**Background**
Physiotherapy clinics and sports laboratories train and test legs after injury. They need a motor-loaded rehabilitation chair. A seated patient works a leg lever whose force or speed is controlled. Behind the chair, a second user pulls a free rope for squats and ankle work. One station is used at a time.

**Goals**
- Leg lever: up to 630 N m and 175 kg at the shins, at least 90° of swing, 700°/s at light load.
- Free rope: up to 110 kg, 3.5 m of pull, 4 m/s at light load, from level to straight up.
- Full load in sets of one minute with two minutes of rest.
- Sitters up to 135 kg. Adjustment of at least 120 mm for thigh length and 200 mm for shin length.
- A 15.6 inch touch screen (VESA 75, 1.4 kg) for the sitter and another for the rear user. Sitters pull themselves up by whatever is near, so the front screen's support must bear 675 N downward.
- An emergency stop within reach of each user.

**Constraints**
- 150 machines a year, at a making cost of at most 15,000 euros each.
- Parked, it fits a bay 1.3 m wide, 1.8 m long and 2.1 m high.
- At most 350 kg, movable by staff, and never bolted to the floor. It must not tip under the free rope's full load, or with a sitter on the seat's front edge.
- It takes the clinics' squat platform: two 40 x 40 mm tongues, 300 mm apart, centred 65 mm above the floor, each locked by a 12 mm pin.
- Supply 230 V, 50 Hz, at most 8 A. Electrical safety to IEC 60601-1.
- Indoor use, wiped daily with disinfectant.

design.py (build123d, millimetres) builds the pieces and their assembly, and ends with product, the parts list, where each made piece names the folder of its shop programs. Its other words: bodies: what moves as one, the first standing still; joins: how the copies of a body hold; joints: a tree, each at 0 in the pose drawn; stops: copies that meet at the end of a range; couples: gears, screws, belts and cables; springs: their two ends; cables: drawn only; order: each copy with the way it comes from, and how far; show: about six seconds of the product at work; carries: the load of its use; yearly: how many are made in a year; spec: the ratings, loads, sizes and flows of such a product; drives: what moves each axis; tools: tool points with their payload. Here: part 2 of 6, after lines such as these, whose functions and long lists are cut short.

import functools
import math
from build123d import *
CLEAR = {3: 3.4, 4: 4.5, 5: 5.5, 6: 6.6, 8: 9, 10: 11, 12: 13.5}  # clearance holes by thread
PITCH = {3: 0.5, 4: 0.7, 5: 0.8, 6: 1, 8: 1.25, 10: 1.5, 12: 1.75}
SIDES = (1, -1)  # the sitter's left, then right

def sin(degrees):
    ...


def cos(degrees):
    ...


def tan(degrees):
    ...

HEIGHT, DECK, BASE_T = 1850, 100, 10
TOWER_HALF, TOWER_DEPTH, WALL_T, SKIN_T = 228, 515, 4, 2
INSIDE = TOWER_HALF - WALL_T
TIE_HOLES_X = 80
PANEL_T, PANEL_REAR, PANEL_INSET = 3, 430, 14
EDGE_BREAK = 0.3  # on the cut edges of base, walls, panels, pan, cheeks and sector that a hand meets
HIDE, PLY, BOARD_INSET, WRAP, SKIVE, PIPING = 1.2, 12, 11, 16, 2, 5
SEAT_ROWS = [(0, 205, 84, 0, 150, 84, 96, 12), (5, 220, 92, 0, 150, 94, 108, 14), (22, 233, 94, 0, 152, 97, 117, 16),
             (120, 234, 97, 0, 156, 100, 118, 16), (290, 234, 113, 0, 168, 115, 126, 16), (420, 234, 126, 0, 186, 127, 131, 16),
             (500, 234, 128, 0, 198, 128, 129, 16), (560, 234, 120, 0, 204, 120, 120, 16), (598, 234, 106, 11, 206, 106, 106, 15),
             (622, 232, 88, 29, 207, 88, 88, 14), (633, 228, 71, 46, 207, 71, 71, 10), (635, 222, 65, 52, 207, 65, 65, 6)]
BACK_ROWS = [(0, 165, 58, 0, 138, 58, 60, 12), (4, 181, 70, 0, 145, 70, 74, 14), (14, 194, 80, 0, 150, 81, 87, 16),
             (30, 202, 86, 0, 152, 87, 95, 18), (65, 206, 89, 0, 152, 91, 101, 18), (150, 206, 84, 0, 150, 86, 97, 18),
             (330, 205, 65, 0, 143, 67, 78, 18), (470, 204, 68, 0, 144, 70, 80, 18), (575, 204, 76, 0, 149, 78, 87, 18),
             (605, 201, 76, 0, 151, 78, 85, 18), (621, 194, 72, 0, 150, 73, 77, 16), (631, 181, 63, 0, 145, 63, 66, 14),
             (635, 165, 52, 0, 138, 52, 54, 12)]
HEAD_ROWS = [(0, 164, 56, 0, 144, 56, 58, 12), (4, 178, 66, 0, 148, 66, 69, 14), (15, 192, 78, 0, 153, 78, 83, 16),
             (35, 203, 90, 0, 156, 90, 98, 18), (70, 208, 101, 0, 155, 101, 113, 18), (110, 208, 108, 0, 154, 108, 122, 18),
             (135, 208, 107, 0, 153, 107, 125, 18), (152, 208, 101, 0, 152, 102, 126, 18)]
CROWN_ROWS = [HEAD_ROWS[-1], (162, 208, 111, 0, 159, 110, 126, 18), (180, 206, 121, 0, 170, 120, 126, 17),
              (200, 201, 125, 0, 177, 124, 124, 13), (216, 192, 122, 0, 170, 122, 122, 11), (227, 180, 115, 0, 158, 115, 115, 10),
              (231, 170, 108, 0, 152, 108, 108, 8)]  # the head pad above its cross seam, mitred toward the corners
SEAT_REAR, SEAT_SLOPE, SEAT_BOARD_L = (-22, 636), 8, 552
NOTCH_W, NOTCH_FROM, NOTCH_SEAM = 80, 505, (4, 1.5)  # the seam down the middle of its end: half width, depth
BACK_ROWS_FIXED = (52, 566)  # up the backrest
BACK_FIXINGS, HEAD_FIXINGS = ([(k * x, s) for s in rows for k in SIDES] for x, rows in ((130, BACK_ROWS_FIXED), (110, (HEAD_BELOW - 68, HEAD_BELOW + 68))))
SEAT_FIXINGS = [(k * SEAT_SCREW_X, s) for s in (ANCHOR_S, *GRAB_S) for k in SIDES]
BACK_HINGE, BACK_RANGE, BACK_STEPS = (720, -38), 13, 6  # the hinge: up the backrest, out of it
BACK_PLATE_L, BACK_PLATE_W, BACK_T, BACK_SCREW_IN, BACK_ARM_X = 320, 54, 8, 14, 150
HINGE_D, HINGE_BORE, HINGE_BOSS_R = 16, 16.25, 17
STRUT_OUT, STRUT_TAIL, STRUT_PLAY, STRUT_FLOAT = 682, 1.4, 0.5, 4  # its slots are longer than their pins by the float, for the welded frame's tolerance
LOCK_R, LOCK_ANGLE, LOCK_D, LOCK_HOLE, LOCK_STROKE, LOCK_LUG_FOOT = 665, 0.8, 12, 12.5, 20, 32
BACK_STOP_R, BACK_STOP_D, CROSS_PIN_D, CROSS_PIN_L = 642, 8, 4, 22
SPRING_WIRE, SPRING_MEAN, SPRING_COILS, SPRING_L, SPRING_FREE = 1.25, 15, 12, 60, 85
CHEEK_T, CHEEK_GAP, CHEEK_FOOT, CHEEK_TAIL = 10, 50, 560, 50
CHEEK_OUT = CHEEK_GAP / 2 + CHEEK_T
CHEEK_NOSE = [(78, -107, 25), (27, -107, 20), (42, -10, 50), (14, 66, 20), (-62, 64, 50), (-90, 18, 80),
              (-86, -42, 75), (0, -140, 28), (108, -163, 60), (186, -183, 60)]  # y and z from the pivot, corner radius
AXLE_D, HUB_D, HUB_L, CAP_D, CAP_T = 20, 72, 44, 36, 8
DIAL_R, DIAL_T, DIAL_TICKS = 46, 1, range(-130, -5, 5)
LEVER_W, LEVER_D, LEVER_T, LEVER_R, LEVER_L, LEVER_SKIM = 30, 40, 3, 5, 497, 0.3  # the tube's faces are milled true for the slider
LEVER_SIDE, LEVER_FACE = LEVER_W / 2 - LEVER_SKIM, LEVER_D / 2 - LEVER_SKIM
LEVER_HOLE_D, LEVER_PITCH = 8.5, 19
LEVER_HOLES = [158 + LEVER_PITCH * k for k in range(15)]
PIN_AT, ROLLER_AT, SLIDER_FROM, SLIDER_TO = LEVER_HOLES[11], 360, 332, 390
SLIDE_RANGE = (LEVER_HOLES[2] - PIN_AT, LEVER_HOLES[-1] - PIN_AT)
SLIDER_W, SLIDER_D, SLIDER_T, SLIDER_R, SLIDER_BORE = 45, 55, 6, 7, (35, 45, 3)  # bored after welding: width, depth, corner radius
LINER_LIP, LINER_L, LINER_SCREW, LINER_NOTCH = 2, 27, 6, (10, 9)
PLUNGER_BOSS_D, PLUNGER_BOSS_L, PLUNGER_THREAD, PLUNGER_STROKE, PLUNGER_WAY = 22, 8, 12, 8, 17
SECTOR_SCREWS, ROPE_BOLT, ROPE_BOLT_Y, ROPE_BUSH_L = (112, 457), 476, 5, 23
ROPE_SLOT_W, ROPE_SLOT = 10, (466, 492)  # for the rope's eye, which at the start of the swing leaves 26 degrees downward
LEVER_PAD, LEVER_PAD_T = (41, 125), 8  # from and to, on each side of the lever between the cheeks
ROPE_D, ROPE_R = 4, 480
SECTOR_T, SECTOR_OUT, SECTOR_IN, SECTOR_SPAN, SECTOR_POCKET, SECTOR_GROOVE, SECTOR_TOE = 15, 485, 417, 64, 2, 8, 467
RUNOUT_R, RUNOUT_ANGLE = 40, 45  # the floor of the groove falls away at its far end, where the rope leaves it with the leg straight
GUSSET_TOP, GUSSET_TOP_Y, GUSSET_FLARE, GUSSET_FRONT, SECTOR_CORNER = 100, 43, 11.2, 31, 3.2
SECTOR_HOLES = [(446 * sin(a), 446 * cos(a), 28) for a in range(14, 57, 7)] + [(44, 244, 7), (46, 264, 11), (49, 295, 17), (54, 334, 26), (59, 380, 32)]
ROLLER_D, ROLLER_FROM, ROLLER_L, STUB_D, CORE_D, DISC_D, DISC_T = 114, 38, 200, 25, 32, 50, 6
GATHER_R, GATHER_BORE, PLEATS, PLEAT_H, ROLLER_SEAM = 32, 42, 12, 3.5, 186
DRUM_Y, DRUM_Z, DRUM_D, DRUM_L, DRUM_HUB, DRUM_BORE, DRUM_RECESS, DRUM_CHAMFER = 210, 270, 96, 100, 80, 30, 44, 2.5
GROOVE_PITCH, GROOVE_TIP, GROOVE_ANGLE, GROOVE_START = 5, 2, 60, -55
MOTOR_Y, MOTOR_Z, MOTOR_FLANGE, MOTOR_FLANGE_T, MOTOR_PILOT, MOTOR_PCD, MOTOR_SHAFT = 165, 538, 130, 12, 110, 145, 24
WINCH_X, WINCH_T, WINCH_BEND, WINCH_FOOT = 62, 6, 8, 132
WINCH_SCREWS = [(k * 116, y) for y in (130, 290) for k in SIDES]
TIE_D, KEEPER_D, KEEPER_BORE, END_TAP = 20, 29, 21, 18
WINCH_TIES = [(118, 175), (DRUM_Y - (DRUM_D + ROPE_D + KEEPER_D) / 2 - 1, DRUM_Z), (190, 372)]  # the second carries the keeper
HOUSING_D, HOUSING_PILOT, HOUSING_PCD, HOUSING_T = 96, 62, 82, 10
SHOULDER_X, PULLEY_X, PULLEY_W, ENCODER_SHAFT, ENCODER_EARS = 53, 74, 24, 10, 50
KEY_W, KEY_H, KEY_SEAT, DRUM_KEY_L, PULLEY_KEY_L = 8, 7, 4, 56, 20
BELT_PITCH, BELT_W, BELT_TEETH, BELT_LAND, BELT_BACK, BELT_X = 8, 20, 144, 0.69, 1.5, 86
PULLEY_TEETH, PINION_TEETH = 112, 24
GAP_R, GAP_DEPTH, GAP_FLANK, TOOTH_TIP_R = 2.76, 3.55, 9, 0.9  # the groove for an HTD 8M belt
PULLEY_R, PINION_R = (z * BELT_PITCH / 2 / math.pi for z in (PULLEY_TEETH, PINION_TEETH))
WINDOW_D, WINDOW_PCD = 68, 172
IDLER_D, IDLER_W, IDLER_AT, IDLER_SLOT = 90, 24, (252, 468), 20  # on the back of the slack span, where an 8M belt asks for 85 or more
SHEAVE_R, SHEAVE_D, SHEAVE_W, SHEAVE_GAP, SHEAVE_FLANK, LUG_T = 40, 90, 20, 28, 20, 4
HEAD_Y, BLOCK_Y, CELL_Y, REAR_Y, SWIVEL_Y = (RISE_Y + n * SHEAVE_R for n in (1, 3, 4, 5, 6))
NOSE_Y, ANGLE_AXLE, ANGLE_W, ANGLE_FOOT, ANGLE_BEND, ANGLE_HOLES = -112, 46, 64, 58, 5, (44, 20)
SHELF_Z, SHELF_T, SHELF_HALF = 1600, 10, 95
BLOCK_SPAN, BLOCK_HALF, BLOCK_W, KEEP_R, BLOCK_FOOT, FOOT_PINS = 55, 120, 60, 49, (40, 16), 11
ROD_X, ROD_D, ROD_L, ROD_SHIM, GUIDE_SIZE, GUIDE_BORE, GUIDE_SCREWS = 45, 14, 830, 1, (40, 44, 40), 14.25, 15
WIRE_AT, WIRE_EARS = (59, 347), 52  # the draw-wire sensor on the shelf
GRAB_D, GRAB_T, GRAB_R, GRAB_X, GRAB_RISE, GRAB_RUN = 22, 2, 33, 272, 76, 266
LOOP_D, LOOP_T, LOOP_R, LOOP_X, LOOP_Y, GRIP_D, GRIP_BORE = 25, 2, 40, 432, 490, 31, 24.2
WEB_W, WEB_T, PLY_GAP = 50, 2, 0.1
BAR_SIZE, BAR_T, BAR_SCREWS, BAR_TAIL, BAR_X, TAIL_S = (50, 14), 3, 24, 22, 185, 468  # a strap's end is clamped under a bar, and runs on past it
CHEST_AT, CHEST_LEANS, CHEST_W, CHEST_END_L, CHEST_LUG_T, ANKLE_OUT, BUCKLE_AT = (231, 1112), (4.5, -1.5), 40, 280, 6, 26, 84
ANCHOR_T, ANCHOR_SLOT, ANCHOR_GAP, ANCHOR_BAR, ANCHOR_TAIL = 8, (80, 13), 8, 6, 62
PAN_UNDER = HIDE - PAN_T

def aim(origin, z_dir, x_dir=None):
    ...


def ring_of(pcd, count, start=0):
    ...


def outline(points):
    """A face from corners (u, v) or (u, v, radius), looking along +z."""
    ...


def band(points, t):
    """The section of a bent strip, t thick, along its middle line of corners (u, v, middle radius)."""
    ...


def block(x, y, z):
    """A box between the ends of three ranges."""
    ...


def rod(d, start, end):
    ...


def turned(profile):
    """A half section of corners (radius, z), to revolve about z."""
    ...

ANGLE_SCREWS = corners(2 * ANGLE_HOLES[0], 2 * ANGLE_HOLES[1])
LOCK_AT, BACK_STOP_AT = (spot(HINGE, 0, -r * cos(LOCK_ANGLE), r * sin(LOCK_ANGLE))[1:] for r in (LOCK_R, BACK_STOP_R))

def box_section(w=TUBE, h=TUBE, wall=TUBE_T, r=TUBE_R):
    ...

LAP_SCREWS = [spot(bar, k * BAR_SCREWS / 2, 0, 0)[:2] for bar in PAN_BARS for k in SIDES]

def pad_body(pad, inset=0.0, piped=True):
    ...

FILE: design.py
def notch(grown, seam=False):
    half, start, (wide, deep) = NOTCH_W / 2 + grown, NOTCH_FROM - grown, NOTCH_SEAM
    crease = [(-wide, start), (0, start - deep), (wide, start)] if seam else []
    return outline([(-half, start, 20 + grown), *crease, (half, start, 20 + grown), (half, 700), (-half, 700)])


PADS = {"seat": (SEAT_ROWS[3][1], SEAT_BOARD_L + BOARD_INSET, 28, SEAT_FIXINGS), "back": (BACK_ROWS[7][1], BACK_ROWS[-1][0], 48, BACK_FIXINGS),
        "head": (HEAD_ROWS[4][1], CROWN_ROWS[-1][0], 58, HEAD_FIXINGS)}  # half width, length, corner radius, fixings


def board_plan(pad, inset=0):
    half, length, r, _ = PADS[pad]
    with BuildSketch() as sketch:
        with Locations((0, length / 2)):
            RectangleRounded(2 * (half - BOARD_INSET - inset), length - 2 * (BOARD_INSET + inset), max(r - inset, 3))
        if pad == "seat":
            add(notch(4 + inset / 2), mode=Mode.SUBTRACT)
    return sketch.sketch


def pad_board(pad, reliefs=()):
    """Holes for its T-nuts, and reliefs for the tips of screws that come through from below."""
    with BuildPart() as part:
        with BuildSketch(Plane.XY.offset(HIDE)):
            add(board_plan(pad))
            with Locations(*PADS[pad][3], *reliefs):
                Circle(10 / 2, mode=Mode.SUBTRACT)
        extrude(amount=PLY)
    return part.part


def pad_foam(pad):
    with BuildPart() as part:
        add(pad_body(pad, HIDE, piped=False))
        extrude(Plane.XY.offset(-5) * board_plan(pad, -0.3), amount=5 + HIDE + PLY, mode=Mode.SUBTRACT)
    return part.part


def skive(pad):
    """The slope to which the hide's edge is pared, under the board."""
    return Solid.make_loft([board_plan(pad, WRAP - z * SKIVE).wire().moved(Location((0, 0, z))) for z in (-3, 3)], ruled=True)


def pad_cover(pad):
    """The hide wraps round the pad and is glued under its board."""
    with BuildPart() as part:
        add(pad_body(pad))
        add(pad_body(pad, HIDE), mode=Mode.SUBTRACT)
        add(skive(pad), mode=Mode.SUBTRACT)
    return part.part


def make_seat_board():
    return pad_board("seat", LAP_SCREWS)


def make_seat_foam():
    return pad_foam("seat")


def make_seat_cover():
    return pad_cover("seat")


def make_back_board():
    return pad_board("back")


def make_back_foam():
    return pad_foam("back")


def make_back_cover():
    return pad_cover("back")


def make_head_board():
    return pad_board("head")


def make_head_foam():
    return pad_foam("head")


def make_head_cover():
    return pad_cover("head")


FLAP_FOOT, FLAP_TOP, FLAP_FLARE = (203.6, 338, 60), (202.6, 566, 67), 27  # its seam on the backrest's side


def make_back_flap():
    length = math.dist(FLAP_FOOT, FLAP_TOP)
    with BuildPart() as part:
        extrude(outline([(0, 0), (50, 0, 2), (84, length - 8, 2), (0, length)]), amount=WEB_T / 2, both=True)
    return part.part


def strap(line, width=WEB_W, bar=None):
    """Webbing draped along a line in y and z; bar (point, direction) is where its two screws pass, through holes with sealed edges."""
    with BuildPart() as part:
        extrude(Plane.YZ * band(line, WEB_T), amount=width / 2, both=True)
        if bar:
            with Locations(aim(*bar, (1, 0, 0))), GridLocations(BAR_SCREWS, 0, 2, 1):
                Hole(CLEAR[5] / 2, 3 * WEB_T)
    return part.part


def make_strap_bar():
    with BuildPart() as part:
        with BuildSketch():
            RectangleRounded(*BAR_SIZE, 4)
            with GridLocations(BAR_SCREWS, 0, 2, 1):
                Circle(CLEAR[5] / 2, mode=Mode.SUBTRACT)
        extrude(amount=BAR_T)
    return part.part


def make_strap_lug():
    """On the tower's front edge behind each flap, so that the chest belt pulls on the frame."""
    with BuildPart() as part:
        with BuildSketch():
            RectangleRounded(BAR_SIZE[0] - 4, 24, 3)
            with GridLocations(BAR_SCREWS, 0, 2, 1):
                Circle(5 / 2, mode=Mode.SUBTRACT)
        extrude(amount=CHEST_LUG_T)
    return part.part


CHEST_BAR = ((0, -WEB_T, 0), (0, -1, 0))


def make_chest_strap():
    return strap([(-1, BAR_TAIL), (-1, -20, 30), (-16, -62, 60), (-33, -208, 200), (-5, -365, 300), (58, -496, 200), (84, -583, 200), (129, -691)], CHEST_W, CHEST_BAR)


def make_chest_end():
    """The right half of the chest belt, with its buckle."""
    return strap([(-1, BAR_TAIL), (-1, -CHEST_END_L)], CHEST_W, CHEST_BAR)


PLY_AT, PATCH, BELT_END_L = (WEB_T + PLY_GAP) / 2, (-30, -66), 150


def anchor_eye():
    """A belt's end, folded round the bar of its anchor."""
    eye, foot, neck = ANCHOR_BAR / 2 + WEB_T + 0.5, -ANCHOR_T - 5, -ANCHOR_T - 15
    return [(PLY_AT, -70), (PLY_AT, neck, 8), (eye, foot, 8), (eye, 1, 3), (-eye, 1, 3), (-eye, foot, 8), (-PLY_AT, neck, 8)]


def make_lap_loop():
    """The lap belt, hanging open from the left anchor; in use it is drawn through the buckle on the right one."""
    return strap(anchor_eye() + [(-PLY_AT, -90, 150), (36, -215, 200), (112, -410, 150), (170, -508, 38), (256, -486, 38), (244, -395, 90), (72, -235, 200), (4.4, -92, 60), (4.4, -30)])


def make_belt_end():
    """The right half of the lap belt, with its buckle."""
    return strap(anchor_eye() + [(-PLY_AT, -BELT_END_L)])


def make_eye_patch():
    """Box-stitched through both plies, it shuts a belt's eye."""
    return strap([(-PLY_AT - WEB_T, z) for z in PATCH])


def make_lap_tail():
    return strap([(BAR_TAIL, -1), (-19, -1, 8), (-41, -42, 22), (-5, -88, 30), (58, -80, 60), (123, -42)], 38, ((0, 0, -WEB_T), (0, 0, -1)))


SEAT_SIDE, STRAP_UNDER = SEAT_ROWS[4][1] + 3, PAN_UNDER - WEB_T / 2


def make_lap_strap():
    """The thigh belt comes from under the pan, round the seat's side, and lies slantwise toward the backrest."""
    line = [(BAR_X - BAR_TAIL, STRAP_UNDER), (SEAT_SIDE, STRAP_UNDER, 10), (SEAT_SIDE, 132, 16), (55, 108)]
    with BuildPart() as part:
        extrude(Plane.YZ.offset(WEB_W / 2) * band(line, WEB_T), amount=WEB_W + 170, dir=(-1, 0, 0))
        with BuildSketch(Plane.XY.offset(90)):
            add(outline([(WEB_W / 2, 205), (WEB_W / 2 - 135, 50), (WEB_W / 2 + 5, 50), (WEB_W / 2 + 5, 205)]))
            add(outline([(-WEB_W / 2, 260), (-WEB_W / 2, 218), (-WEB_W / 2 - 146, 50), (-260, 50), (-260, 260)]))
        extrude(amount=50, mode=Mode.SUBTRACT)
        add(block((-WEB_W / 2, -260), (0, 260), (-20, 90)), mode=Mode.SUBTRACT)
        with Locations((0, BAR_X, PAN_UNDER)), GridLocations(BAR_SCREWS, 0, 2, 1):
            Hole(CLEAR[5] / 2, WEB_T)
    return part.part


THIGH_HUG, THIGH_END_H = (GRAB_D + WEB_T) / 2 + 0.1, 48


def make_thigh_end():
    """The right half of the thigh belt, with its buckle; it hangs doubled over the handle."""
    top, inner, outer, r = GRAB_RISE + THIGH_HUG, GRAB_X - THIGH_HUG, GRAB_X + THIGH_HUG, THIGH_HUG - 0.1
    return strap([(BAR_X - BAR_TAIL, STRAP_UNDER), (SEAT_SIDE, STRAP_UNDER, 10), (SEAT_SIDE, top + 3, 14), (outer + 11, top + 3, 20), (outer + 11, -66, 5), (outer, -66, 5),
                  (outer, top, r), (inner, top, r), (inner, THIGH_END_H)], bar=((0, BAR_X, PAN_UNDER), (0, 0, 1)))


TAB_DROP, TAB_TOP, TAB_T, RING_WIRE = 56, 17, 2 * WEB_T + PLY_GAP, 5


def make_thigh_tab():
    """Folded round its ring; both plies lie under the bar."""
    eye, outer = RING_WIRE / 2 + WEB_T / 2 + 0.2, TAB_T - WEB_T / 2
    line = [(1, TAB_TOP), (1, -TAB_DROP - eye, eye), (3 + 2 * eye, -TAB_DROP - eye, eye), (3 + 2 * eye, -TAB_DROP + 5, 10), (outer, -TAB_DROP + 22, 10), (outer, TAB_TOP)]
    return strap(line, bar=((0, TAB_T, 0), (0, 1, 0)))


def make_ankle_strap():
    eye = GRIP_D / 2 + WEB_T / 2
    return strap([(eye - 2.4, -75), (eye - 2.4, -48, 12), (-eye, -12, 18), (-eye, eye, eye - 0.3), (eye, eye, eye - 0.3), (eye, -110, 200), (eye + 8, -210, 300), (eye + 6, -385)], 36)


def make_head_strap():
    return strap([(1, 100), (1, 1, 4), (22, 1)], 40)


def make_belt_anchor():
    """A slotted plate under each rear corner of the seat; its tail takes the belt's leverage."""
    bar = ANCHOR_SLOT[1] + ANCHOR_GAP / 2 + ANCHOR_BAR
    with BuildPart() as part:
        with BuildSketch():
            add(outline([(-ANCHOR_TAIL - 12, 15, 8), (38, 15, 5), (45, bar, 5), (115, bar, 5), (115, -3, 5), (50, -3, 10), (30, -15, 10), (-ANCHOR_TAIL - 12, -15, 8)]))
            Circle(CLEAR[8] / 2, mode=Mode.SUBTRACT)
            with Locations((-ANCHOR_TAIL, 0)):
                Circle(6 / 2, mode=Mode.SUBTRACT)
            with Locations(ANCHOR_SLOT):
                SlotOverall(WEB_W + 8, ANCHOR_GAP, mode=Mode.SUBTRACT)
        extrude(amount=-ANCHOR_T)
    return part.part


# ================================================================ Backrest's hinge and lock

BACK_FACE = HIDE - BACK_T - BACK_HINGE[1]  # the back of the two plates, seen from the hinge


def make_back_plate():
    """Across the backrest's board, about the middle of its row of screws; they lie near its lower edge, and its upper edge is the heel."""
    with BuildPart() as part:
        with BuildSketch():
            with Locations((0, BACK_PLATE_W / 2 - BACK_SCREW_IN)):
                RectangleRounded(BACK_PLATE_L, BACK_PLATE_W, 6)
        extrude(amount=BACK_T)
        with Locations(*[(x, 0, BACK_T) for x, _ in BACK_FIXINGS[:2]]):
            CounterSinkHole(CLEAR[8] / 2, 1.12 * 8, BACK_T, 90)  # ISO 10642
    return part.part


def make_back_arm():
    """Reaches from the upper plate through the skin, and up behind the head pad. Lies flat about the hinge: x up the backrest, y out of it."""
    low, r = BACK_ROWS_FIXED[1] - BACK_SCREW_IN - BACK_HINGE[0], HINGE_BOSS_R
    high, neck = low + BACK_PLATE_W, 5
    with BuildPart() as part:
        with BuildSketch():
            add(outline([(low, BACK_FACE), (high, BACK_FACE), (high + 18, neck, 15), (-40, neck, 30), (-12, r, 12), (r, r, r - 1), (r, -r, r - 1), (low + 43, -r, 30)]))
            Circle(HINGE_BORE / 2, mode=Mode.SUBTRACT)
        extrude(amount=BACK_T)
    return part.part


def below_hinge(r, angle):
    """So far from the hinge, and so many degrees out of the backrest's plane."""
    return -r * cos(angle), r * sin(angle)


def hinge_band(inner, outer, start, end):
    """Part of a ring about the hinge, between two angles."""
    with BuildSketch() as sketch:
        with BuildLine():
            RadiusArc(below_hinge(outer, start), below_hinge(outer, end), outer)
            Line(below_hinge(outer, end), below_hinge(inner, end))
            RadiusArc(below_hinge(inner, end), below_hinge(inner, start), -inner)
            Line(below_hinge(inner, start), below_hinge(outer, start))
        make_face()
        fillet(sketch.vertices(), 1.5)
    return sketch.sketch


def make_back_strut():
    """An arc about the hinge, from the lower plate into the tower: a row of slots for the lock pin, and a long one whose ends meet the stop pin."""
    last, over, wide = LOCK_ANGLE - BACK_RANGE, math.degrees(math.asin(BACK_STOP_D / 2 / BACK_STOP_R)), (BACK_STOP_D + STRUT_FLOAT) / 2
    with BuildPart() as part:
        with BuildSketch():
            add(hinge_band(STRUT_OUT - BACK_PLATE_W, STRUT_OUT, last - STRUT_TAIL, 5))
            with Locations((0, BACK_FACE)):
                Rectangle(3 * STRUT_OUT, 100, align=(Align.CENTER, Align.MIN), mode=Mode.SUBTRACT)
            add(hinge_band(BACK_STOP_R - wide, BACK_STOP_R + wide, last - over, LOCK_ANGLE + over), mode=Mode.SUBTRACT)
            with PolarLocations(LOCK_R, BACK_STEPS + 1, 180 - LOCK_ANGLE, BACK_RANGE, endpoint=True):
                SlotOverall(LOCK_D + STRUT_FLOAT, LOCK_HOLE, mode=Mode.SUBTRACT)
        extrude(amount=BACK_T)
    return part.part


LOCK_LUG_SIDES = (-16, 22)  # its foot, ahead of and behind the lock pin


def make_lock_lug():
    """One on each side of the strut, and a third by the wall as the spring's seat. Lies flat about the lock pin: x is the product's y, y its z."""
    front, rear = LOCK_LUG_SIDES
    with BuildPart() as part:
        with BuildSketch():
            add(outline([(front, -LOCK_LUG_FOOT), (rear, -LOCK_LUG_FOOT), (rear - 4, 36, 10), (front + 7, 36, 10)]))
            Circle(LOCK_HOLE / 2, mode=Mode.SUBTRACT)
            with Locations(Vector(BACK_STOP_AT) - Vector(LOCK_AT)):
                Circle(BACK_STOP_D / 2, mode=Mode.SUBTRACT)
        extrude(amount=BACK_T)
    return part.part


LOCK_FORK = BACK_T / 2 + STRUT_PLAY
LOCK_LUGS_X = (LOCK_FORK, -LOCK_FORK - BACK_T, -INSIDE + LOCK_STROKE + CROSS_PIN_D)
SPRING_X, LOCK_WASHER_T = LOCK_LUGS_X[2] + BACK_T, 2.5
CROSS_PINS_X = (LOCK_LUGS_X[2] - CROSS_PIN_D / 2, SPRING_X + SPRING_L + LOCK_WASHER_T + CROSS_PIN_D / 2)  # the first ends the stroke both ways, the second bears the spring
LOCK_ENDS, KNOB_STUD = (-TOWER_HALF - PANEL_T - 3, LOCK_FORK + BACK_T + 2), 12


def make_lock_pin():
    """Reaches from the knob on the right side panel to the strut; its z is the product's x."""
    r, (end, tip) = LOCK_D / 2, LOCK_ENDS
    with BuildPart() as part:
        revolve(turned([(r - 0.5, end), (r, end + 0.5), (r, tip - 2), (r - 2, tip), (0, tip)] + tapped_end(6, end, KNOB_STUD + 2, 1)[::-1]), Axis.Z)
        with Locations(*[aim((0, 0, x), (1, 0, 0)) for x in CROSS_PINS_X]):
            Hole(CROSS_PIN_D / 2)
    return part.part


HINGE_ROD_L, HINGE_ROD_LEAD = 2 * TOWER_HALF - 1, 0.5


def make_hinge_rod():
    """Lies in both walls, and is held there by a set collar against each; two more place the backrest's arms."""
    r, lead = HINGE_D / 2, HINGE_ROD_LEAD
    with BuildPart() as part:
        revolve(turned([(0, 0), (r - lead, 0), (r, lead), (r, HINGE_ROD_L - lead), (r - lead, HINGE_ROD_L), (0, HINGE_ROD_L)]), Axis.Z)
    return part.part


# ================================================================ Leg lever

WIDE, BIG, SMALL = (25, 36.6, 62, 17), (25, 33.6, 52, 15), (15, 21.4, 35, 11)  # 6305, 6205 and 6202: bore, inner ring, outside, width
BIG_SEAT, SMALL_SEAT = BIG[2] - 0.02, SMALL[2] - 0.02  # the middle of N7
BIG_JOURNAL = BIG[0] + 0.012  # the middle of m5
SEAT_LIP = 45  # bore of a shoulder behind a 6205


def two_seats(d, length, stock=0, bearing=BIG):
    """A sleeve with a bearing's seat at each end."""
    r, seat, lip, deep, lead = d / 2, (bearing[2] - 0.02) / 2 - stock, (bearing[2] - 7) / 2, bearing[3], 0.5 + stock
    return turned([(seat + lead, 0), (r - 0.5, 0), (r, 0.5), (r, length - 0.5), (r - 0.5, length), (seat + lead, length), (seat, length - lead),
                   (seat, length - deep), (lip, length - deep), (lip, deep), (seat, deep), (seat, lead)])


def make_lever_hub():
    with BuildPart() as part:
        revolve(two_seats(HUB_D, HUB_L, bearing=WIDE), Axis.Z)
    return part.part


HUB_SPACER_L = HUB_L - 2 * WIDE[3]


def make_hub_spacer():
    """Between the inner rings, so that the end caps clamp them without loading the balls."""
    return plain_ring(32, BIG[0] + 0.2, HUB_SPACER_L)


HUB_SHIM = 1  # each side; picked to fill the gap as welded, which may be from 48.2 to 52
HUB_FLANGE = (CHEEK_GAP - HUB_L) / 2 - HUB_SHIM


def make_hub_bush():
    """Pressed through an inner ring, it centres the spacer, and its flange leads the hub in between the cheeks."""
    bore, seat, r, end = AXLE_D / 2 + 0.025, BIG_JOURNAL / 2, 16.5, HUB_FLANGE + WIDE[3] + 4
    with BuildPart() as part:
        revolve(turned([(bore + 1, 0), (r - 1, 0), (r, 1), (r, HUB_FLANGE), (seat, HUB_FLANGE), (seat, end - 0.5), (seat - 0.5, end), (bore + 0.5, end), (bore, end - 0.5),
                        (bore, 1)]), Axis.Z)
    return part.part


def make_lever_pad():
    """Widens the lever where it meets the range pin, which is then loaded close to the cheeks."""
    with BuildPart() as part:
        with BuildSketch():
            with Locations((0, -sum(LEVER_PAD) / 2)):
                RectangleRounded(2 * LEVER_FACE, LEVER_PAD[1] - LEVER_PAD[0], 4)
        extrude(amount=LEVER_PAD_T)
    return part.part


LEVER_TOP = math.sqrt((HUB_D / 2) ** 2 - (LEVER_D / 2) ** 2) + 1
LEVER_DRILLINGS = [(-1, LEVER_HOLE_D, LEVER_HOLES), (-1, 14, SECTOR_SCREWS), (1, CLEAR[8], SECTOR_SCREWS)]  # face, size, places


def make_lever_tube():
    with BuildPart() as part:
        extrude(Plane.XY.offset(-LEVER_L) * box_section(LEVER_W, LEVER_D, LEVER_T, LEVER_R), amount=LEVER_L - LEVER_TOP)
        add(block((-LEVER_SIDE, LEVER_SIDE), (-LEVER_FACE, LEVER_FACE), (-LEVER_L, 0)), mode=Mode.INTERSECT)
        with BuildSketch(Plane.YZ):
            Circle(HUB_D / 2)
            with Locations((ROPE_BOLT_Y, -ROPE_BOLT)):
                Circle(CLEAR[6] / 2)
        extrude(amount=LEVER_W, both=True, mode=Mode.SUBTRACT)
        for face, d, places in LEVER_DRILLINGS:
            with Locations(*[aim((0, face * LEVER_D / 2, -r), (0, face, 0)) for r in places]):
                Hole(d / 2, LEVER_T + 2)
        with BuildSketch(Plane.XZ.offset(-LEVER_D / 2)):
            with Locations((0, -sum(ROPE_SLOT) / 2)):
                SlotOverall(ROPE_SLOT[1] - ROPE_SLOT[0], ROPE_SLOT_W, rotation=90)
        extrude(amount=LEVER_T + 1, mode=Mode.SUBTRACT)
    return part.part


def gusset_y(r):
    """The sector's back edge at a distance down the lever."""
    return GUSSET_TOP_Y + (r - GUSSET_TOP) * tan(GUSSET_FLARE)


def polar(r, angle):
    return r * sin(angle), -r * cos(angle)


def sector_pockets():
    """The shallow recesses of both faces: one along the rim, one up the gusset."""
    inner, outer, start, end = SECTOR_IN + 7, SECTOR_OUT - 13, 10.5, SECTOR_SPAN - 1.5
    with BuildSketch() as sketch:
        with BuildLine():
            RadiusArc(polar(outer, start), polar(outer, end), -outer)
            Line(polar(outer, end), polar(inner, end))
            RadiusArc(polar(inner, end), polar(inner, start), inner)
            Line(polar(inner, start), polar(outer, start))
        make_face()
        fillet(sketch.vertices(), 8)
        add(outline([(GUSSET_FRONT + 7, -226, 6), (gusset_y(226) - 14, -226, 6), (gusset_y(402) - 16, -402, 8), (GUSSET_FRONT + 7, -402, 8)]))
    return sketch.sketch


SECTOR_PADS = (SLIDER_FROM - LINER_LIP + SLIDE_RANGE[0], SLIDER_TO + LINER_LIP + SLIDE_RANGE[1])  # they are the slider's stops
SECTOR_TAP = 16
GROOVE_FLOOR = ROPE_R - ROPE_D / 2
RUNOUT_FROM = SECTOR_SPAN - math.degrees(math.asin(RUNOUT_R * sin(RUNOUT_ANGLE) / (GROOVE_FLOOR - RUNOUT_R)))


def on_runout(r, turn):
    """A point so far from the run-out's centre, and so many degrees round it."""
    return tuple(Vector(polar(GROOVE_FLOOR - RUNOUT_R, RUNOUT_FROM)) + Vector(polar(r, RUNOUT_FROM + turn)))[:2]


def make_sector():
    """Keeps the rope at one radius. Lies flat about the pivot: x runs back from the lever, -y down it."""
    tube, crook = LEVER_FACE, 404
    toe = (tube, -math.sqrt(SECTOR_OUT ** 2 - tube ** 2))
    heel = (math.sqrt(SECTOR_IN ** 2 - crook ** 2), -crook)
    with BuildPart() as part:
        with BuildSketch() as sketch:
            with BuildLine():
                Polyline(heel, (GUSSET_TOP_Y, -GUSSET_TOP), (tube, -GUSSET_TOP), (tube, -SECTOR_PADS[0]), (GUSSET_FRONT, -SECTOR_PADS[0]),
                         (GUSSET_FRONT, -SECTOR_PADS[1]), (tube, -SECTOR_PADS[1]), toe)
                RadiusArc(toe, polar(SECTOR_OUT, SECTOR_SPAN), -SECTOR_OUT)
                Line(polar(SECTOR_OUT, SECTOR_SPAN), polar(SECTOR_IN, SECTOR_SPAN))
                RadiusArc(polar(SECTOR_IN, SECTOR_SPAN), heel, SECTOR_IN)
            make_face()
            fillet(sketch.vertices().sort_by_distance((*heel, 0))[0], 18)
            fillet(sketch.vertices().sort_by(Axis.X)[-2:], 10)
            fillet([sketch.vertices().sort_by_distance((GUSSET_FRONT, -r, 0))[0] for r in SECTOR_PADS], SECTOR_CORNER)
            for y, r, d in SECTOR_HOLES:
                with Locations((y, -r)):
                    Circle(d / 2, mode=Mode.SUBTRACT)
        extrude(amount=SECTOR_T / 2, both=True)
        for k in SIDES:
            extrude(Plane.XY.offset(k * SECTOR_T / 2) * sector_pockets(), amount=SECTOR_POCKET, dir=(0, 0, -k), mode=Mode.SUBTRACT)
        levels = part.faces().filter_by(Plane.XY).group_by(Axis.Z)
        chamfer([edge for face in levels[0] + levels[-1] for edge in face.edges()]
                + [edge for floor in levels[1] + levels[-2] for hole in floor.inner_wires() for edge in hole.edges()], EDGE_BREAK)
        with BuildSketch():
            with BuildLine():
                RadiusArc(polar(GROOVE_FLOOR, 0), on_runout(RUNOUT_R, 0), -GROOVE_FLOOR)
                RadiusArc(on_runout(RUNOUT_R, 0), on_runout(RUNOUT_R, 90), -RUNOUT_R)
                Polyline(on_runout(RUNOUT_R, 90), polar(2 * ROPE_R, SECTOR_SPAN), polar(2 * ROPE_R, 0), polar(GROOVE_FLOOR, 0))
            make_face()
            with Locations((0, -SECTOR_TOE)):  # deeper at the toe, for the rope's eye and splice
                Rectangle(SECTOR_OUT, SECTOR_OUT - SECTOR_TOE, align=(Align.CENTER, Align.MAX))
        extrude(amount=SECTOR_GROOVE / 2, both=True, mode=Mode.SUBTRACT)
        add([rod(8, (tube, -r, 0), (tube + SECTOR_TAP, -r, 0)) for r in SECTOR_SCREWS], mode=Mode.SUBTRACT)
    return part.part


def tapped_end(d, z, depth, way):
    """Corners of a tapped hole with its drill's point, from the mouth inward."""
    core = (d - PITCH[d]) / 2
    floor = z + way * (depth + 3 * PITCH[d])
    return [(d / 2, z), (d / 2, z + way * depth), (core, z + way * depth), (core, floor), (0, floor + way * core / tan(59))]


def tapped_bar(d, length, thread, depth, lead=0.5):
    r = d / 2
    return turned([(r - lead, 0), (r, lead), (r, length - lead), (r - lead, length)] + tapped_end(thread, length, depth, -1) + tapped_end(thread, 0, depth, 1)[::-1])


AXLE_L = 2 * CHEEK_OUT - 1


def make_lever_axle():
    with BuildPart() as part:
        revolve(tapped_bar(AXLE_D - 0.03, AXLE_L, 8, END_TAP, 1.5), Axis.Z)
    return part.part


def sunk_disc(d, t, thread, edge):
    """A disc with a countersink for ISO 10642."""
    bore, head = CLEAR[thread] / 2, 1.12 * thread
    return turned([(bore, 0), (d / 2 - 0.3, 0), (d / 2, 0.3), (d / 2, t - edge), (d / 2 - edge, t), (head, t), (bore, t - head + bore)])


def make_end_cap():
    with BuildPart() as part:
        revolve(sunk_disc(CAP_D, CAP_T, 8, 1.5), Axis.Z)
    return part.part


def make_roller_disc():
    with BuildPart() as part:
        revolve(sunk_disc(DISC_D, DISC_T, 6, 2), Axis.Z)
    return part.part

DIAL_TICK_ENDS = (CAP_D / 2 + 3, DIAL_R - 3)


def make_dial():
    """A scale of the lever's angle; its rear edge follows the cheek."""
    with BuildPart() as part:
        with BuildSketch():
            Circle(DIAL_R)
            add(outline([(0, -DIAL_R), (35, -DIAL_R, 6), (35, 0), (0, 0)]))
            add(outline(CHEEK_NOSE[1:8]), mode=Mode.INTERSECT)
            Circle(AXLE_D / 2 + 0.5, mode=Mode.SUBTRACT)
        extrude(amount=DIAL_T)
        with BuildSketch(Plane.XY.offset(DIAL_T)):
            for angle in DIAL_TICKS:
                with Locations(polar(sum(DIAL_TICK_ENDS) / 2, angle)):
                    Rectangle(DIAL_TICK_ENDS[1] - DIAL_TICK_ENDS[0], 0.3, rotation=angle - 90)
        extrude(amount=-0.3, mode=Mode.SUBTRACT)
    return part.part


LINER_SCREWS = (SLIDER_FROM + LINER_SCREW, SLIDER_TO - LINER_SCREW)  # grub screws that keep the liners in


def make_slider():
    with BuildPart() as part:
        extrude(Plane.XY.offset(-SLIDER_TO) * box_section(SLIDER_W, SLIDER_D, SLIDER_T, SLIDER_R), amount=SLIDER_TO - SLIDER_FROM)
        with BuildSketch():
            RectangleRounded(*SLIDER_BORE)
        extrude(amount=-SLIDER_TO, mode=Mode.SUBTRACT)
        with Locations(aim((0, -SLIDER_D / 2, -PIN_AT), (0, -1, 0))):
            Hole(PLUNGER_WAY / 2, SLIDER_T + 2)
        with Locations(*[aim((0, SLIDER_D / 2, -r), (0, 1, 0)) for r in LINER_SCREWS]):
            Hole(3 / 2, SLIDER_T + 2)
    return part.part


LINER_PLAY, LINER_TIGHT = 0.3, 0.06


def make_liner():
    """The two nearly meet inside the slider, and share the twist of one leg working alone."""
    with BuildPart() as part:
        with BuildSketch():
            RectangleRounded(SLIDER_W, SLIDER_D, SLIDER_R)
        extrude(amount=-LINER_LIP)
        with BuildSketch():
            RectangleRounded(SLIDER_BORE[0] + LINER_TIGHT, SLIDER_BORE[1] + LINER_TIGHT, SLIDER_BORE[2] + 0.5)
        extrude(amount=LINER_L)
        with BuildSketch():
            RectangleRounded(2 * LEVER_SIDE + LINER_PLAY, 2 * LEVER_FACE + LINER_PLAY, LEVER_R - 1.5)
        extrude(amount=LINER_L, both=True, mode=Mode.SUBTRACT)
        with BuildSketch(Plane.XY.offset(LINER_L)):  # for the plunger's pin
            Rectangle(LINER_NOTCH[0], SLIDER_D)
        extrude(amount=-LINER_NOTCH[1], mode=Mode.SUBTRACT)
        with Locations(aim((0, 0, LINER_SCREW), (0, 1, 0))):
            Hole(CLEAR[3] / 2)
    return part.part


def make_plunger_boss():
    r = PLUNGER_BOSS_D / 2
    with BuildPart() as part:
        revolve(turned([(8, 0), (r, 0), (r, PLUNGER_BOSS_L - 0.5), (r - 0.5, PLUNGER_BOSS_L), (8, PLUNGER_BOSS_L)]), Axis.Z)  # M16 x 1.5
    return part.part


STUB_COLLAR, STUB_COLLAR_D, STUB_TAP = ROLLER_FROM - SLIDER_W / 2, 40, 14
STUB_L = STUB_COLLAR + ROLLER_L - 0.5


def make_roller_stub():
    r, collar = STUB_D / 2, STUB_COLLAR_D / 2
    with BuildPart() as part:
        revolve(turned([(0, 0), (collar - 3, 0), (collar, 3), (collar, STUB_COLLAR), (r, STUB_COLLAR), (r, STUB_L - 1), (r - 1, STUB_L)]
                       + tapped_end(6, STUB_L, STUB_TAP, -1)), Axis.Z)
    return part.part


CORE_T = 3


def make_roller_core():
    with BuildPart() as part:
        with BuildSketch():
            Circle(CORE_D / 2)
            Circle(CORE_D / 2 - CORE_T, mode=Mode.SUBTRACT)
        extrude(amount=ROLLER_L)
    return part.part


def piped_end(inset, bore):
    """The roller's outline from its seam to the middle of its outer end."""
    r, end = ROLLER_D / 2 - inset, ROLLER_L - inset
    return [(r, ROLLER_SEAM), (r - 1.5, ROLLER_SEAM + 3), (r - 0.5, ROLLER_SEAM + 6, 2), (r - 2, end, 7 - inset), (bore / 2, end)]


def make_roller_foam():
    with BuildPart() as part:
        revolve(turned([(CORE_D / 2, HIDE), (ROLLER_D / 2 - HIDE, HIDE, GATHER_R - HIDE)] + piped_end(HIDE, CORE_D)), Axis.Z)
    return part.part


SLEEVE_ARC = 359.5


def make_roller_cover():
    """A flat panel, wrapped round the foam and sewn along its back."""
    with BuildPart() as part:
        revolve(turned([(ROLLER_D / 2 - inset, z) for inset, z in ((0, GATHER_R), (0, ROLLER_SEAM), (HIDE, ROLLER_SEAM), (HIDE, GATHER_R))]), Axis.Z, SLEEVE_ARC)
    return part.part


def make_roller_end():
    with BuildPart() as part:
        revolve(turned(piped_end(0, CORE_D + 1) + piped_end(HIDE, CORE_D + 1)[::-1]), Axis.Z)
    return part.part


def gather_line(lift, inset):
    """From the sleeve round the roller's inner end; lift is how far a pleat stands off the foam."""
    middle, r = ROLLER_D / 2 - GATHER_R, GATHER_R - inset
    points = [(middle + (r + lift * sin(a) ** 2) * cos(a), 0, GATHER_R - (r + lift * sin(a) ** 2) * sin(a)) for a in range(0, 76, 15)]
    return Edge.make_spline(points + [(GATHER_BORE / 2, 0, inset - PLEAT_H)], tangents=[(0, 0, -1), (-1, 0, 0)])


def pleated(section):
    """A ring of pleats, each lofted through its sections from crease to crease."""
    pitch = 360 / PLEATS
    pleat = Solid.make_loft([section(PLEAT_H * sin(180 * k / 4)).rotate(Axis.Z, pitch * k / 4) for k in range(5)])
    with BuildPart() as part:
        with PolarLocations(0, PLEATS):
            add(pleat)
    return part.part


def make_roller_gather():
    """The sleeve's inner end, drawn in round the stub."""
    def section(lift):
        outside, inside = gather_line(lift, 0), gather_line(lift, HIDE)
        return Wire([outside, inside, *[Edge.make_line(outside @ end, inside @ end) for end in (0, 1)]])
    return pleated(section)


# ================================================================ Winch

def winch_plate(side, shape, holes, slot=None):
    """An upright of the winch with its foot folded outward. y and z are the product's."""
    middle, reach = side * (WINCH_X + WINCH_T / 2), DECK + WINCH_T + WINCH_BEND + 4
    (y0, _), (y1, _) = shape[0], shape[-1]
    with BuildPart() as part:
        line = [(middle, reach), (middle, DECK + WINCH_T / 2, WINCH_BEND + WINCH_T / 2), (side * WINCH_FOOT, DECK + WINCH_T / 2)]
        extrude(Plane.XZ.offset(-y0) * band(line, WINCH_T), amount=y1 - y0, dir=(0, 1, 0))
        with BuildSketch(Plane.YZ.offset(middle)):
            add(outline([(y0, reach), *shape[1:-1], (y1, reach)]))
            for d, spots in holes + [(HOUSING_PILOT + 0.4, [(DRUM_Y, DRUM_Z)]), (CLEAR[6], HOUSING_SCREWS), (CLEAR[8], WINCH_TIES)]:
                with Locations(*spots):
                    Circle(d / 2, mode=Mode.SUBTRACT)
            if slot:
                with Locations(slot):
                    SlotCenterToCenter(IDLER_SLOT, CLEAR[10], rotation=35, mode=Mode.SUBTRACT)
        extrude(amount=WINCH_T / 2, both=True)
        with Locations(*[(x, y, DECK + WINCH_T) for x, y in WINCH_SCREWS if x * side > 0]):
            Hole(CLEAR[10] / 2, WINCH_T)
    return part.part


HOUSING_SCREWS = [(DRUM_Y + u, DRUM_Z + v) for u, v in ring_of(HOUSING_PCD, 4, 45)]
MOTOR_SCREWS = [(MOTOR_Y + u, MOTOR_Z + v) for u, v in ring_of(MOTOR_PCD, 4, 45)]
ENCODER_SCREWS = [(DRUM_Y + k * ENCODER_EARS, DRUM_Z) for k in SIDES]


def make_motor_plate():
    shape = [(94, DECK), (94, 608, 12), (240, 608, 20), (310, 500, 30), (310, DECK)]
    return winch_plate(1, shape, [(MOTOR_PILOT + 0.3, [(MOTOR_Y, MOTOR_Z)]), (8, MOTOR_SCREWS)], IDLER_AT)


def make_encoder_plate():
    return winch_plate(-1, [(98, DECK), (98, 395, 30), (230, 395, 30), (310, 290, 30), (310, DECK)], [(4, ENCODER_SCREWS)])


def make_winch_tie():
    with BuildPart() as part:
        revolve(tapped_bar(TIE_D, 2 * WINCH_X, 8, END_TAP), Axis.Z)
    return part.part


KEEPER_L = 2 * WINCH_X - 1


def make_keeper():
    """Lies a millimetre off the wound rope, so that a slack turn stays in its groove."""
    with BuildPart() as part:
        with BuildSketch():
            Circle(KEEPER_D / 2)
            Circle(KEEPER_BORE / 2, mode=Mode.SUBTRACT)
        extrude(amount=KEEPER_L)
    return part.part


HOUSING_FROM = WINCH_X - HOUSING_T


def make_drum_housing():
    r, pilot, seat, floor, end = HOUSING_D / 2, HOUSING_PILOT / 2, BIG_SEAT / 2, SHOULDER_X + BIG[3] - HOUSING_FROM, 2 * HOUSING_T
    with BuildPart() as part:
        revolve(turned([(seat + 0.5, 0), (r - 0.5, 0), (r, 0.5), (r, HOUSING_T - 0.5), (r - 0.5, HOUSING_T), (pilot, HOUSING_T), (pilot, end - 1), (pilot - 1, end),
                        (SEAT_LIP / 2, end), (SEAT_LIP / 2, floor), (seat, floor), (seat, 0.5)]), Axis.Z)
        with Locations(*ring_of(HOUSING_PCD, 4, 45)):
            Hole(6 / 2)
    return part.part


SHAFT_END, SHAFT_SEAT, SHAFT_TAIL = PULLEY_X + PULLEY_W - 1, SHOULDER_X + BIG[3] + 2, 102
CLIP_GROOVE = (28.6, 1.6)  # DIN 471, shaft 30
KEYS = [(0, DRUM_KEY_L, DRUM_BORE / 2), (PULLEY_X + 11, PULLEY_KEY_L, BIG[0] / 2)]  # middle, length, shaft radius


FREE_SHOULDER, KEYSEAT_W = SHOULDER_X - 0.5, KEY_W - 0.03  # only the pulley's side locates the shaft; keyseats P9


def shaft_outline(stock=0):
    """With stock on its two journals, as it goes to be ground."""
    body, seat, tail, lead = DRUM_BORE / 2 - 0.01, BIG_JOURNAL / 2 + stock, ENCODER_SHAFT / 2 - 0.01, 1 + stock
    return turned([(0, -SHAFT_TAIL), (tail - 0.5, -SHAFT_TAIL), (tail, 0.5 - SHAFT_TAIL), (tail, -SHAFT_SEAT), (seat - lead, -SHAFT_SEAT), (seat, lead - SHAFT_SEAT),
                   (seat, -FREE_SHOULDER), (body - 0.5, -FREE_SHOULDER), (body, 0.5 - FREE_SHOULDER), (body, SHOULDER_X - 0.5), (body - 0.5, SHOULDER_X), (seat, SHOULDER_X),
                   (seat, SHAFT_END - lead), (seat - lead, SHAFT_END)] + tapped_end(8, SHAFT_END, END_TAP, -1))


def make_drum_shaft():
    hub = DRUM_HUB / 2
    with BuildPart() as part:
        revolve(shaft_outline(), Axis.Z)
        for z in (hub, -hub - CLIP_GROOVE[1]):
            with BuildSketch(Plane.XY.offset(z)):
                Circle(DRUM_BORE)
                Circle(CLIP_GROOVE[0] / 2, mode=Mode.SUBTRACT)
            extrude(amount=CLIP_GROOVE[1], mode=Mode.SUBTRACT)
        for z, length, r in KEYS:  # DIN 6885
            with BuildSketch(Plane.YZ.offset(r - KEY_SEAT)):
                with Locations((0, z)):
                    SlotOverall(length, KEYSEAT_W, rotation=90)
            extrude(amount=KEY_H, mode=Mode.SUBTRACT)
    return part.part


def keyway_to(bore):
    return bore / 2 + KEY_H - KEY_SEAT + 0.3


GROOVE_ROOT = DRUM_D / 2 - ROPE_D / 2
ROPE_HOLE_D, ROPE_HOLE_Z, ROPE_HOLE_SLANT, KNOT_D, KNOT_DEPTH = 5, GROOVE_START + 3 * GROOVE_PITCH, 40, 13, 29
ROPE_HOLE = aim((DRUM_D / 2, 0, ROPE_HOLE_Z), (-cos(ROPE_HOLE_SLANT), -sin(ROPE_HOLE_SLANT), 0))
ROPE_HOLE_L = DRUM_D * cos(ROPE_HOLE_SLANT)


def drum_blank(d=DRUM_D, chamfer=DRUM_CHAMFER):
    r, half, hub, bore, recess = d / 2, DRUM_L / 2, DRUM_HUB / 2, DRUM_BORE / 2, DRUM_RECESS / 2
    end = [(bore, hub - 0.5), (bore + 0.5, hub), (recess, hub), (recess, half), (r - chamfer, half), (r, half - chamfer)]
    with BuildPart() as part:
        revolve(turned(end + [(x, -z) for x, z in end[::-1]]), Axis.Z)
    return part.part


def make_drum():
    """The rope goes through a chord of the barrel, and its knot sinks into the far end: both are reached with the winch in place."""
    r, half = DRUM_D / 2, DRUM_L / 2
    top = r + 0.4
    flare = GROOVE_TIP / 2 + (top - GROOVE_ROOT) * tan(GROOVE_ANGLE / 2)
    section = Plane.XZ * outline([(GROOVE_ROOT, -GROOVE_TIP / 2), (top, -flare), (top, flare), (GROOVE_ROOT, GROOVE_TIP / 2)])
    turn = Solid.sweep(section, Wire([Edge.make_helix(GROOVE_PITCH, GROOVE_PITCH, r)]), is_frenet=True)
    bore, knot, floor, end = ROPE_HOLE_D / 2, KNOT_D / 2, ROPE_HOLE_L - KNOT_DEPTH, ROPE_HOLE_L + 10
    hole = [(0, -10), (bore, -10), (bore, floor - (knot - bore) / tan(59)), (knot, floor), (knot, end), (0, end)]
    with BuildPart() as part:
        add(drum_blank())
        for k in range(round(-2 * GROOVE_START / GROOVE_PITCH)):
            add(turn.moved(Location((0, 0, GROOVE_START + k * GROOVE_PITCH))), mode=Mode.SUBTRACT, clean=False)
        add(block((0, keyway_to(DRUM_BORE)), (-KEY_W / 2, KEY_W / 2), (-half, half)), mode=Mode.SUBTRACT, clean=False)
        add(ROPE_HOLE * Solid.revolve(turned(hole), 360, Axis.Z), mode=Mode.SUBTRACT, clean=False)
    return part.part


def toothed(pitch_r, teeth):
    """An HTD 8M wheel: round-bottomed gaps that flare outward, between teeth with rounded tips."""
    rim = pitch_r - BELT_LAND
    apex = rim - GAP_DEPTH + GAP_R - GAP_R / sin(GAP_FLANK)
    mouth = GAP_FLANK - math.degrees(math.asin(apex * sin(GAP_FLANK) / rim))
    gap = [(rim, -mouth, TOOTH_TIP_R), (apex, 0, GAP_R), (rim, mouth, TOOTH_TIP_R)]
    return outline([(r * cos(a + 360 * k / teeth), r * sin(a + 360 * k / teeth), corner) for k in range(teeth) for r, a, corner in gap])


PULLEY_BORE = BIG_JOURNAL + 0.018


def make_drum_pulley():
    with BuildPart() as part:
        extrude(toothed(PULLEY_R, PULLEY_TEETH), amount=PULLEY_W)
        with BuildSketch():
            Circle(PULLEY_BORE / 2)
            with Locations((keyway_to(BIG[0]) / 2, 0)):
                Rectangle(keyway_to(BIG[0]), KEY_W)
            with Locations(*ring_of(WINDOW_PCD, 6)):
                Circle(WINDOW_D / 2)
        extrude(amount=PULLEY_W, mode=Mode.SUBTRACT)
    return part.part


def plain_ring(d, bore, length):
    with BuildPart() as part:
        with BuildSketch():
            Circle(d / 2)
            Circle(bore / 2, mode=Mode.SUBTRACT)
        extrude(amount=length)
    return part.part


SPACER_L = PULLEY_X - SHOULDER_X - BIG[3]


def make_pulley_spacer():
    return plain_ring(32, BIG[0] + 0.2, SPACER_L)


def wheel_bore(width):
    """The seat of a 6202 in the middle of a wheel, from its open side to its shoulder."""
    seat, half = SMALL_SEAT / 2, width / 2
    return [(seat + 0.5, half), (seat, half - 0.5), (seat, -SMALL[3] / 2), (15, -SMALL[3] / 2), (15, -half)]


def make_idler():
    r, half = IDLER_D / 2, IDLER_W / 2
    with BuildPart() as part:
        revolve(turned([(r - 0.5, -half), (r, 0.5 - half), (r, half - 0.5), (r - 0.5, half)] + wheel_bore(IDLER_W)), Axis.Z)
    return part.part


# ================================================================ Reeving

ROOT_R, KEEPER_PIN = 2.4, 6
GROOVE_MIDDLE = SHEAVE_R - ROPE_D / 2 + ROOT_R


def make_sheave():
    r, half = SHEAVE_D / 2, SHEAVE_W / 2
    apex = GROOVE_MIDDLE - ROOT_R / sin(SHEAVE_FLANK)
    mouth = (r - apex) * tan(SHEAVE_FLANK)
    with BuildPart() as part:
        revolve(turned([(r - 1, -half), (r, 1 - half), (r, -mouth), (apex, 0, ROOT_R), (r, mouth), (r, half - 1), (r - 1, half)] + wheel_bore(SHEAVE_W)), Axis.Z)
    return part.part


BUSH_D, BUSH_BORE, BUSH_L = 20, 10.2, (SHEAVE_GAP - SMALL[3]) / 2


def make_sheave_bush():
    bore, r, spigot, end = BUSH_BORE / 2, BUSH_D / 2, SMALL[0] / 2 - 0.01, BUSH_L + 5
    with BuildPart() as part:
        revolve(turned([(bore, 0), (r, 0), (r, BUSH_L), (spigot, BUSH_L), (spigot, end - 0.5), (spigot - 0.5, end), (bore, end)]), Axis.Z)
    return part.part


def make_sheave_angle():
    middle, reach = SHEAVE_GAP / 2 + LUG_T / 2, 24
    with BuildPart() as part:
        extrude(Plane.XZ * band([(middle, reach), (middle, LUG_T / 2, ANGLE_BEND + LUG_T / 2), (ANGLE_FOOT, LUG_T / 2)], LUG_T), amount=ANGLE_W / 2, both=True)
        with BuildSketch(Plane.YZ.offset(middle)):
            add(outline([(-ANGLE_W / 2, reach), (ANGLE_W / 2, reach), (13, ANGLE_AXLE + KEEP_R + 12, 12), (-13, ANGLE_AXLE + KEEP_R + 12, 12)]))
            for d, z in ((10.4, ANGLE_AXLE), (KEEPER_PIN, ANGLE_AXLE + KEEP_R)):  # the two sheaves on the shelf take a keeper pin; the base does that for the others
                with Locations((0, z)):
                    Circle(d / 2, mode=Mode.SUBTRACT)
        extrude(amount=LUG_T / 2, both=True)
        with Locations(*[(x, y, LUG_T) for x, y in ANGLE_SCREWS if x > 0]):
            Hole(CLEAR[8] / 2, LUG_T)
    return part.part


BLOCK_KEEPERS = [(0, k * (BLOCK_SPAN - KEEP_R)) for k in SIDES]  # spring pins that keep slack rope in the grooves
BLOCK_FOOT_AT = BLOCK_HALF - BLOCK_FOOT[1] / 2
BLOCK_PINS = BLOCK_KEEPERS + [(n * FOOT_PINS, k * BLOCK_FOOT_AT) for k in SIDES for n in SIDES]


def make_block_plate():
    with BuildPart() as part:
        with BuildSketch():
            RectangleRounded(BLOCK_W, 2 * BLOCK_HALF, 14)
            for d, spots in ((10.4, [(0, k * BLOCK_SPAN) for k in SIDES]), (KEEPER_PIN, BLOCK_PINS), (4, [(k * GUIDE_SCREWS, 0) for k in SIDES])):
                with Locations(*spots):
                    Circle(d / 2, mode=Mode.SUBTRACT)
        extrude(amount=LUG_T)
    return part.part


BLOCK_FOOT_L = SHEAVE_GAP - 0.4


def make_block_foot():
    """Between the plates at each end of the block: the face that meets the buffer."""
    with BuildPart() as part:
        Box(*BLOCK_FOOT, BLOCK_FOOT_L)
        with GridLocations(2 * FOOT_PINS, 0, 2, 1):
            Hole(KEEPER_PIN / 2)
    return part.part


GUIDE_FROM = SHEAVE_GAP / 2 + LUG_T


def make_block_guide():
    with BuildPart() as part:
        Box(*GUIDE_SIZE, align=(Align.MIN, Align.CENTER, Align.CENTER))
        with Locations((ROD_X - GUIDE_FROM, 0, 0)):
            Hole(GUIDE_BORE / 2)
        with Locations(*[aim((0, k * GUIDE_SCREWS, 0), (1, 0, 0)) for k in SIDES]):
            Hole(CLEAR[4] / 2)
    return part.part


def make_guide_rod():
    with BuildPart() as part:
        Cylinder(ROD_D / 2, ROD_L, align=(Align.CENTER, Align.CENTER, Align.MIN))
        with Locations((0, 0, ROD_L), aim((0, 0, 0), (0, 0, -1))):
            Hole(6 / 2, 16)
    return part.part


SHELF_SCREWS = [(k * TIE_HOLES_X, y) for y in (HEAD_Y, BLOCK_Y) for k in SIDES]
WIRE_SCREWS = [(WIRE_AT[0] + k * WIRE_EARS / 2, WIRE_AT[1]) for k in SIDES]


def make_shelf():
    front, rear = HEAD_Y - ANGLE_W / 2, REAR_Y + ANGLE_W / 2
    with BuildPart() as part:
        with BuildSketch():
            add(outline([(k * SHELF_HALF, y, 10) for k, y in ((1, front), (1, rear), (-1, rear), (-1, front))]))
            for d, spots in ((CLEAR[6], SHELF_SCREWS + [WIRE_AT]), (12, [(k * ROD_X, BLOCK_Y) for k in SIDES]), (8, [(x, y + at) for at in (HEAD_Y, REAR_Y) for x, y in ANGLE_SCREWS]),
                             (18, [(0, BLOCK_Y + k * SHEAVE_R) for k in SIDES]), (4, WIRE_SCREWS)):
                with Locations(*spots):
                    Circle(d / 2, mode=Mode.SUBTRACT)
        extrude(amount=SHELF_T)
    return part.part
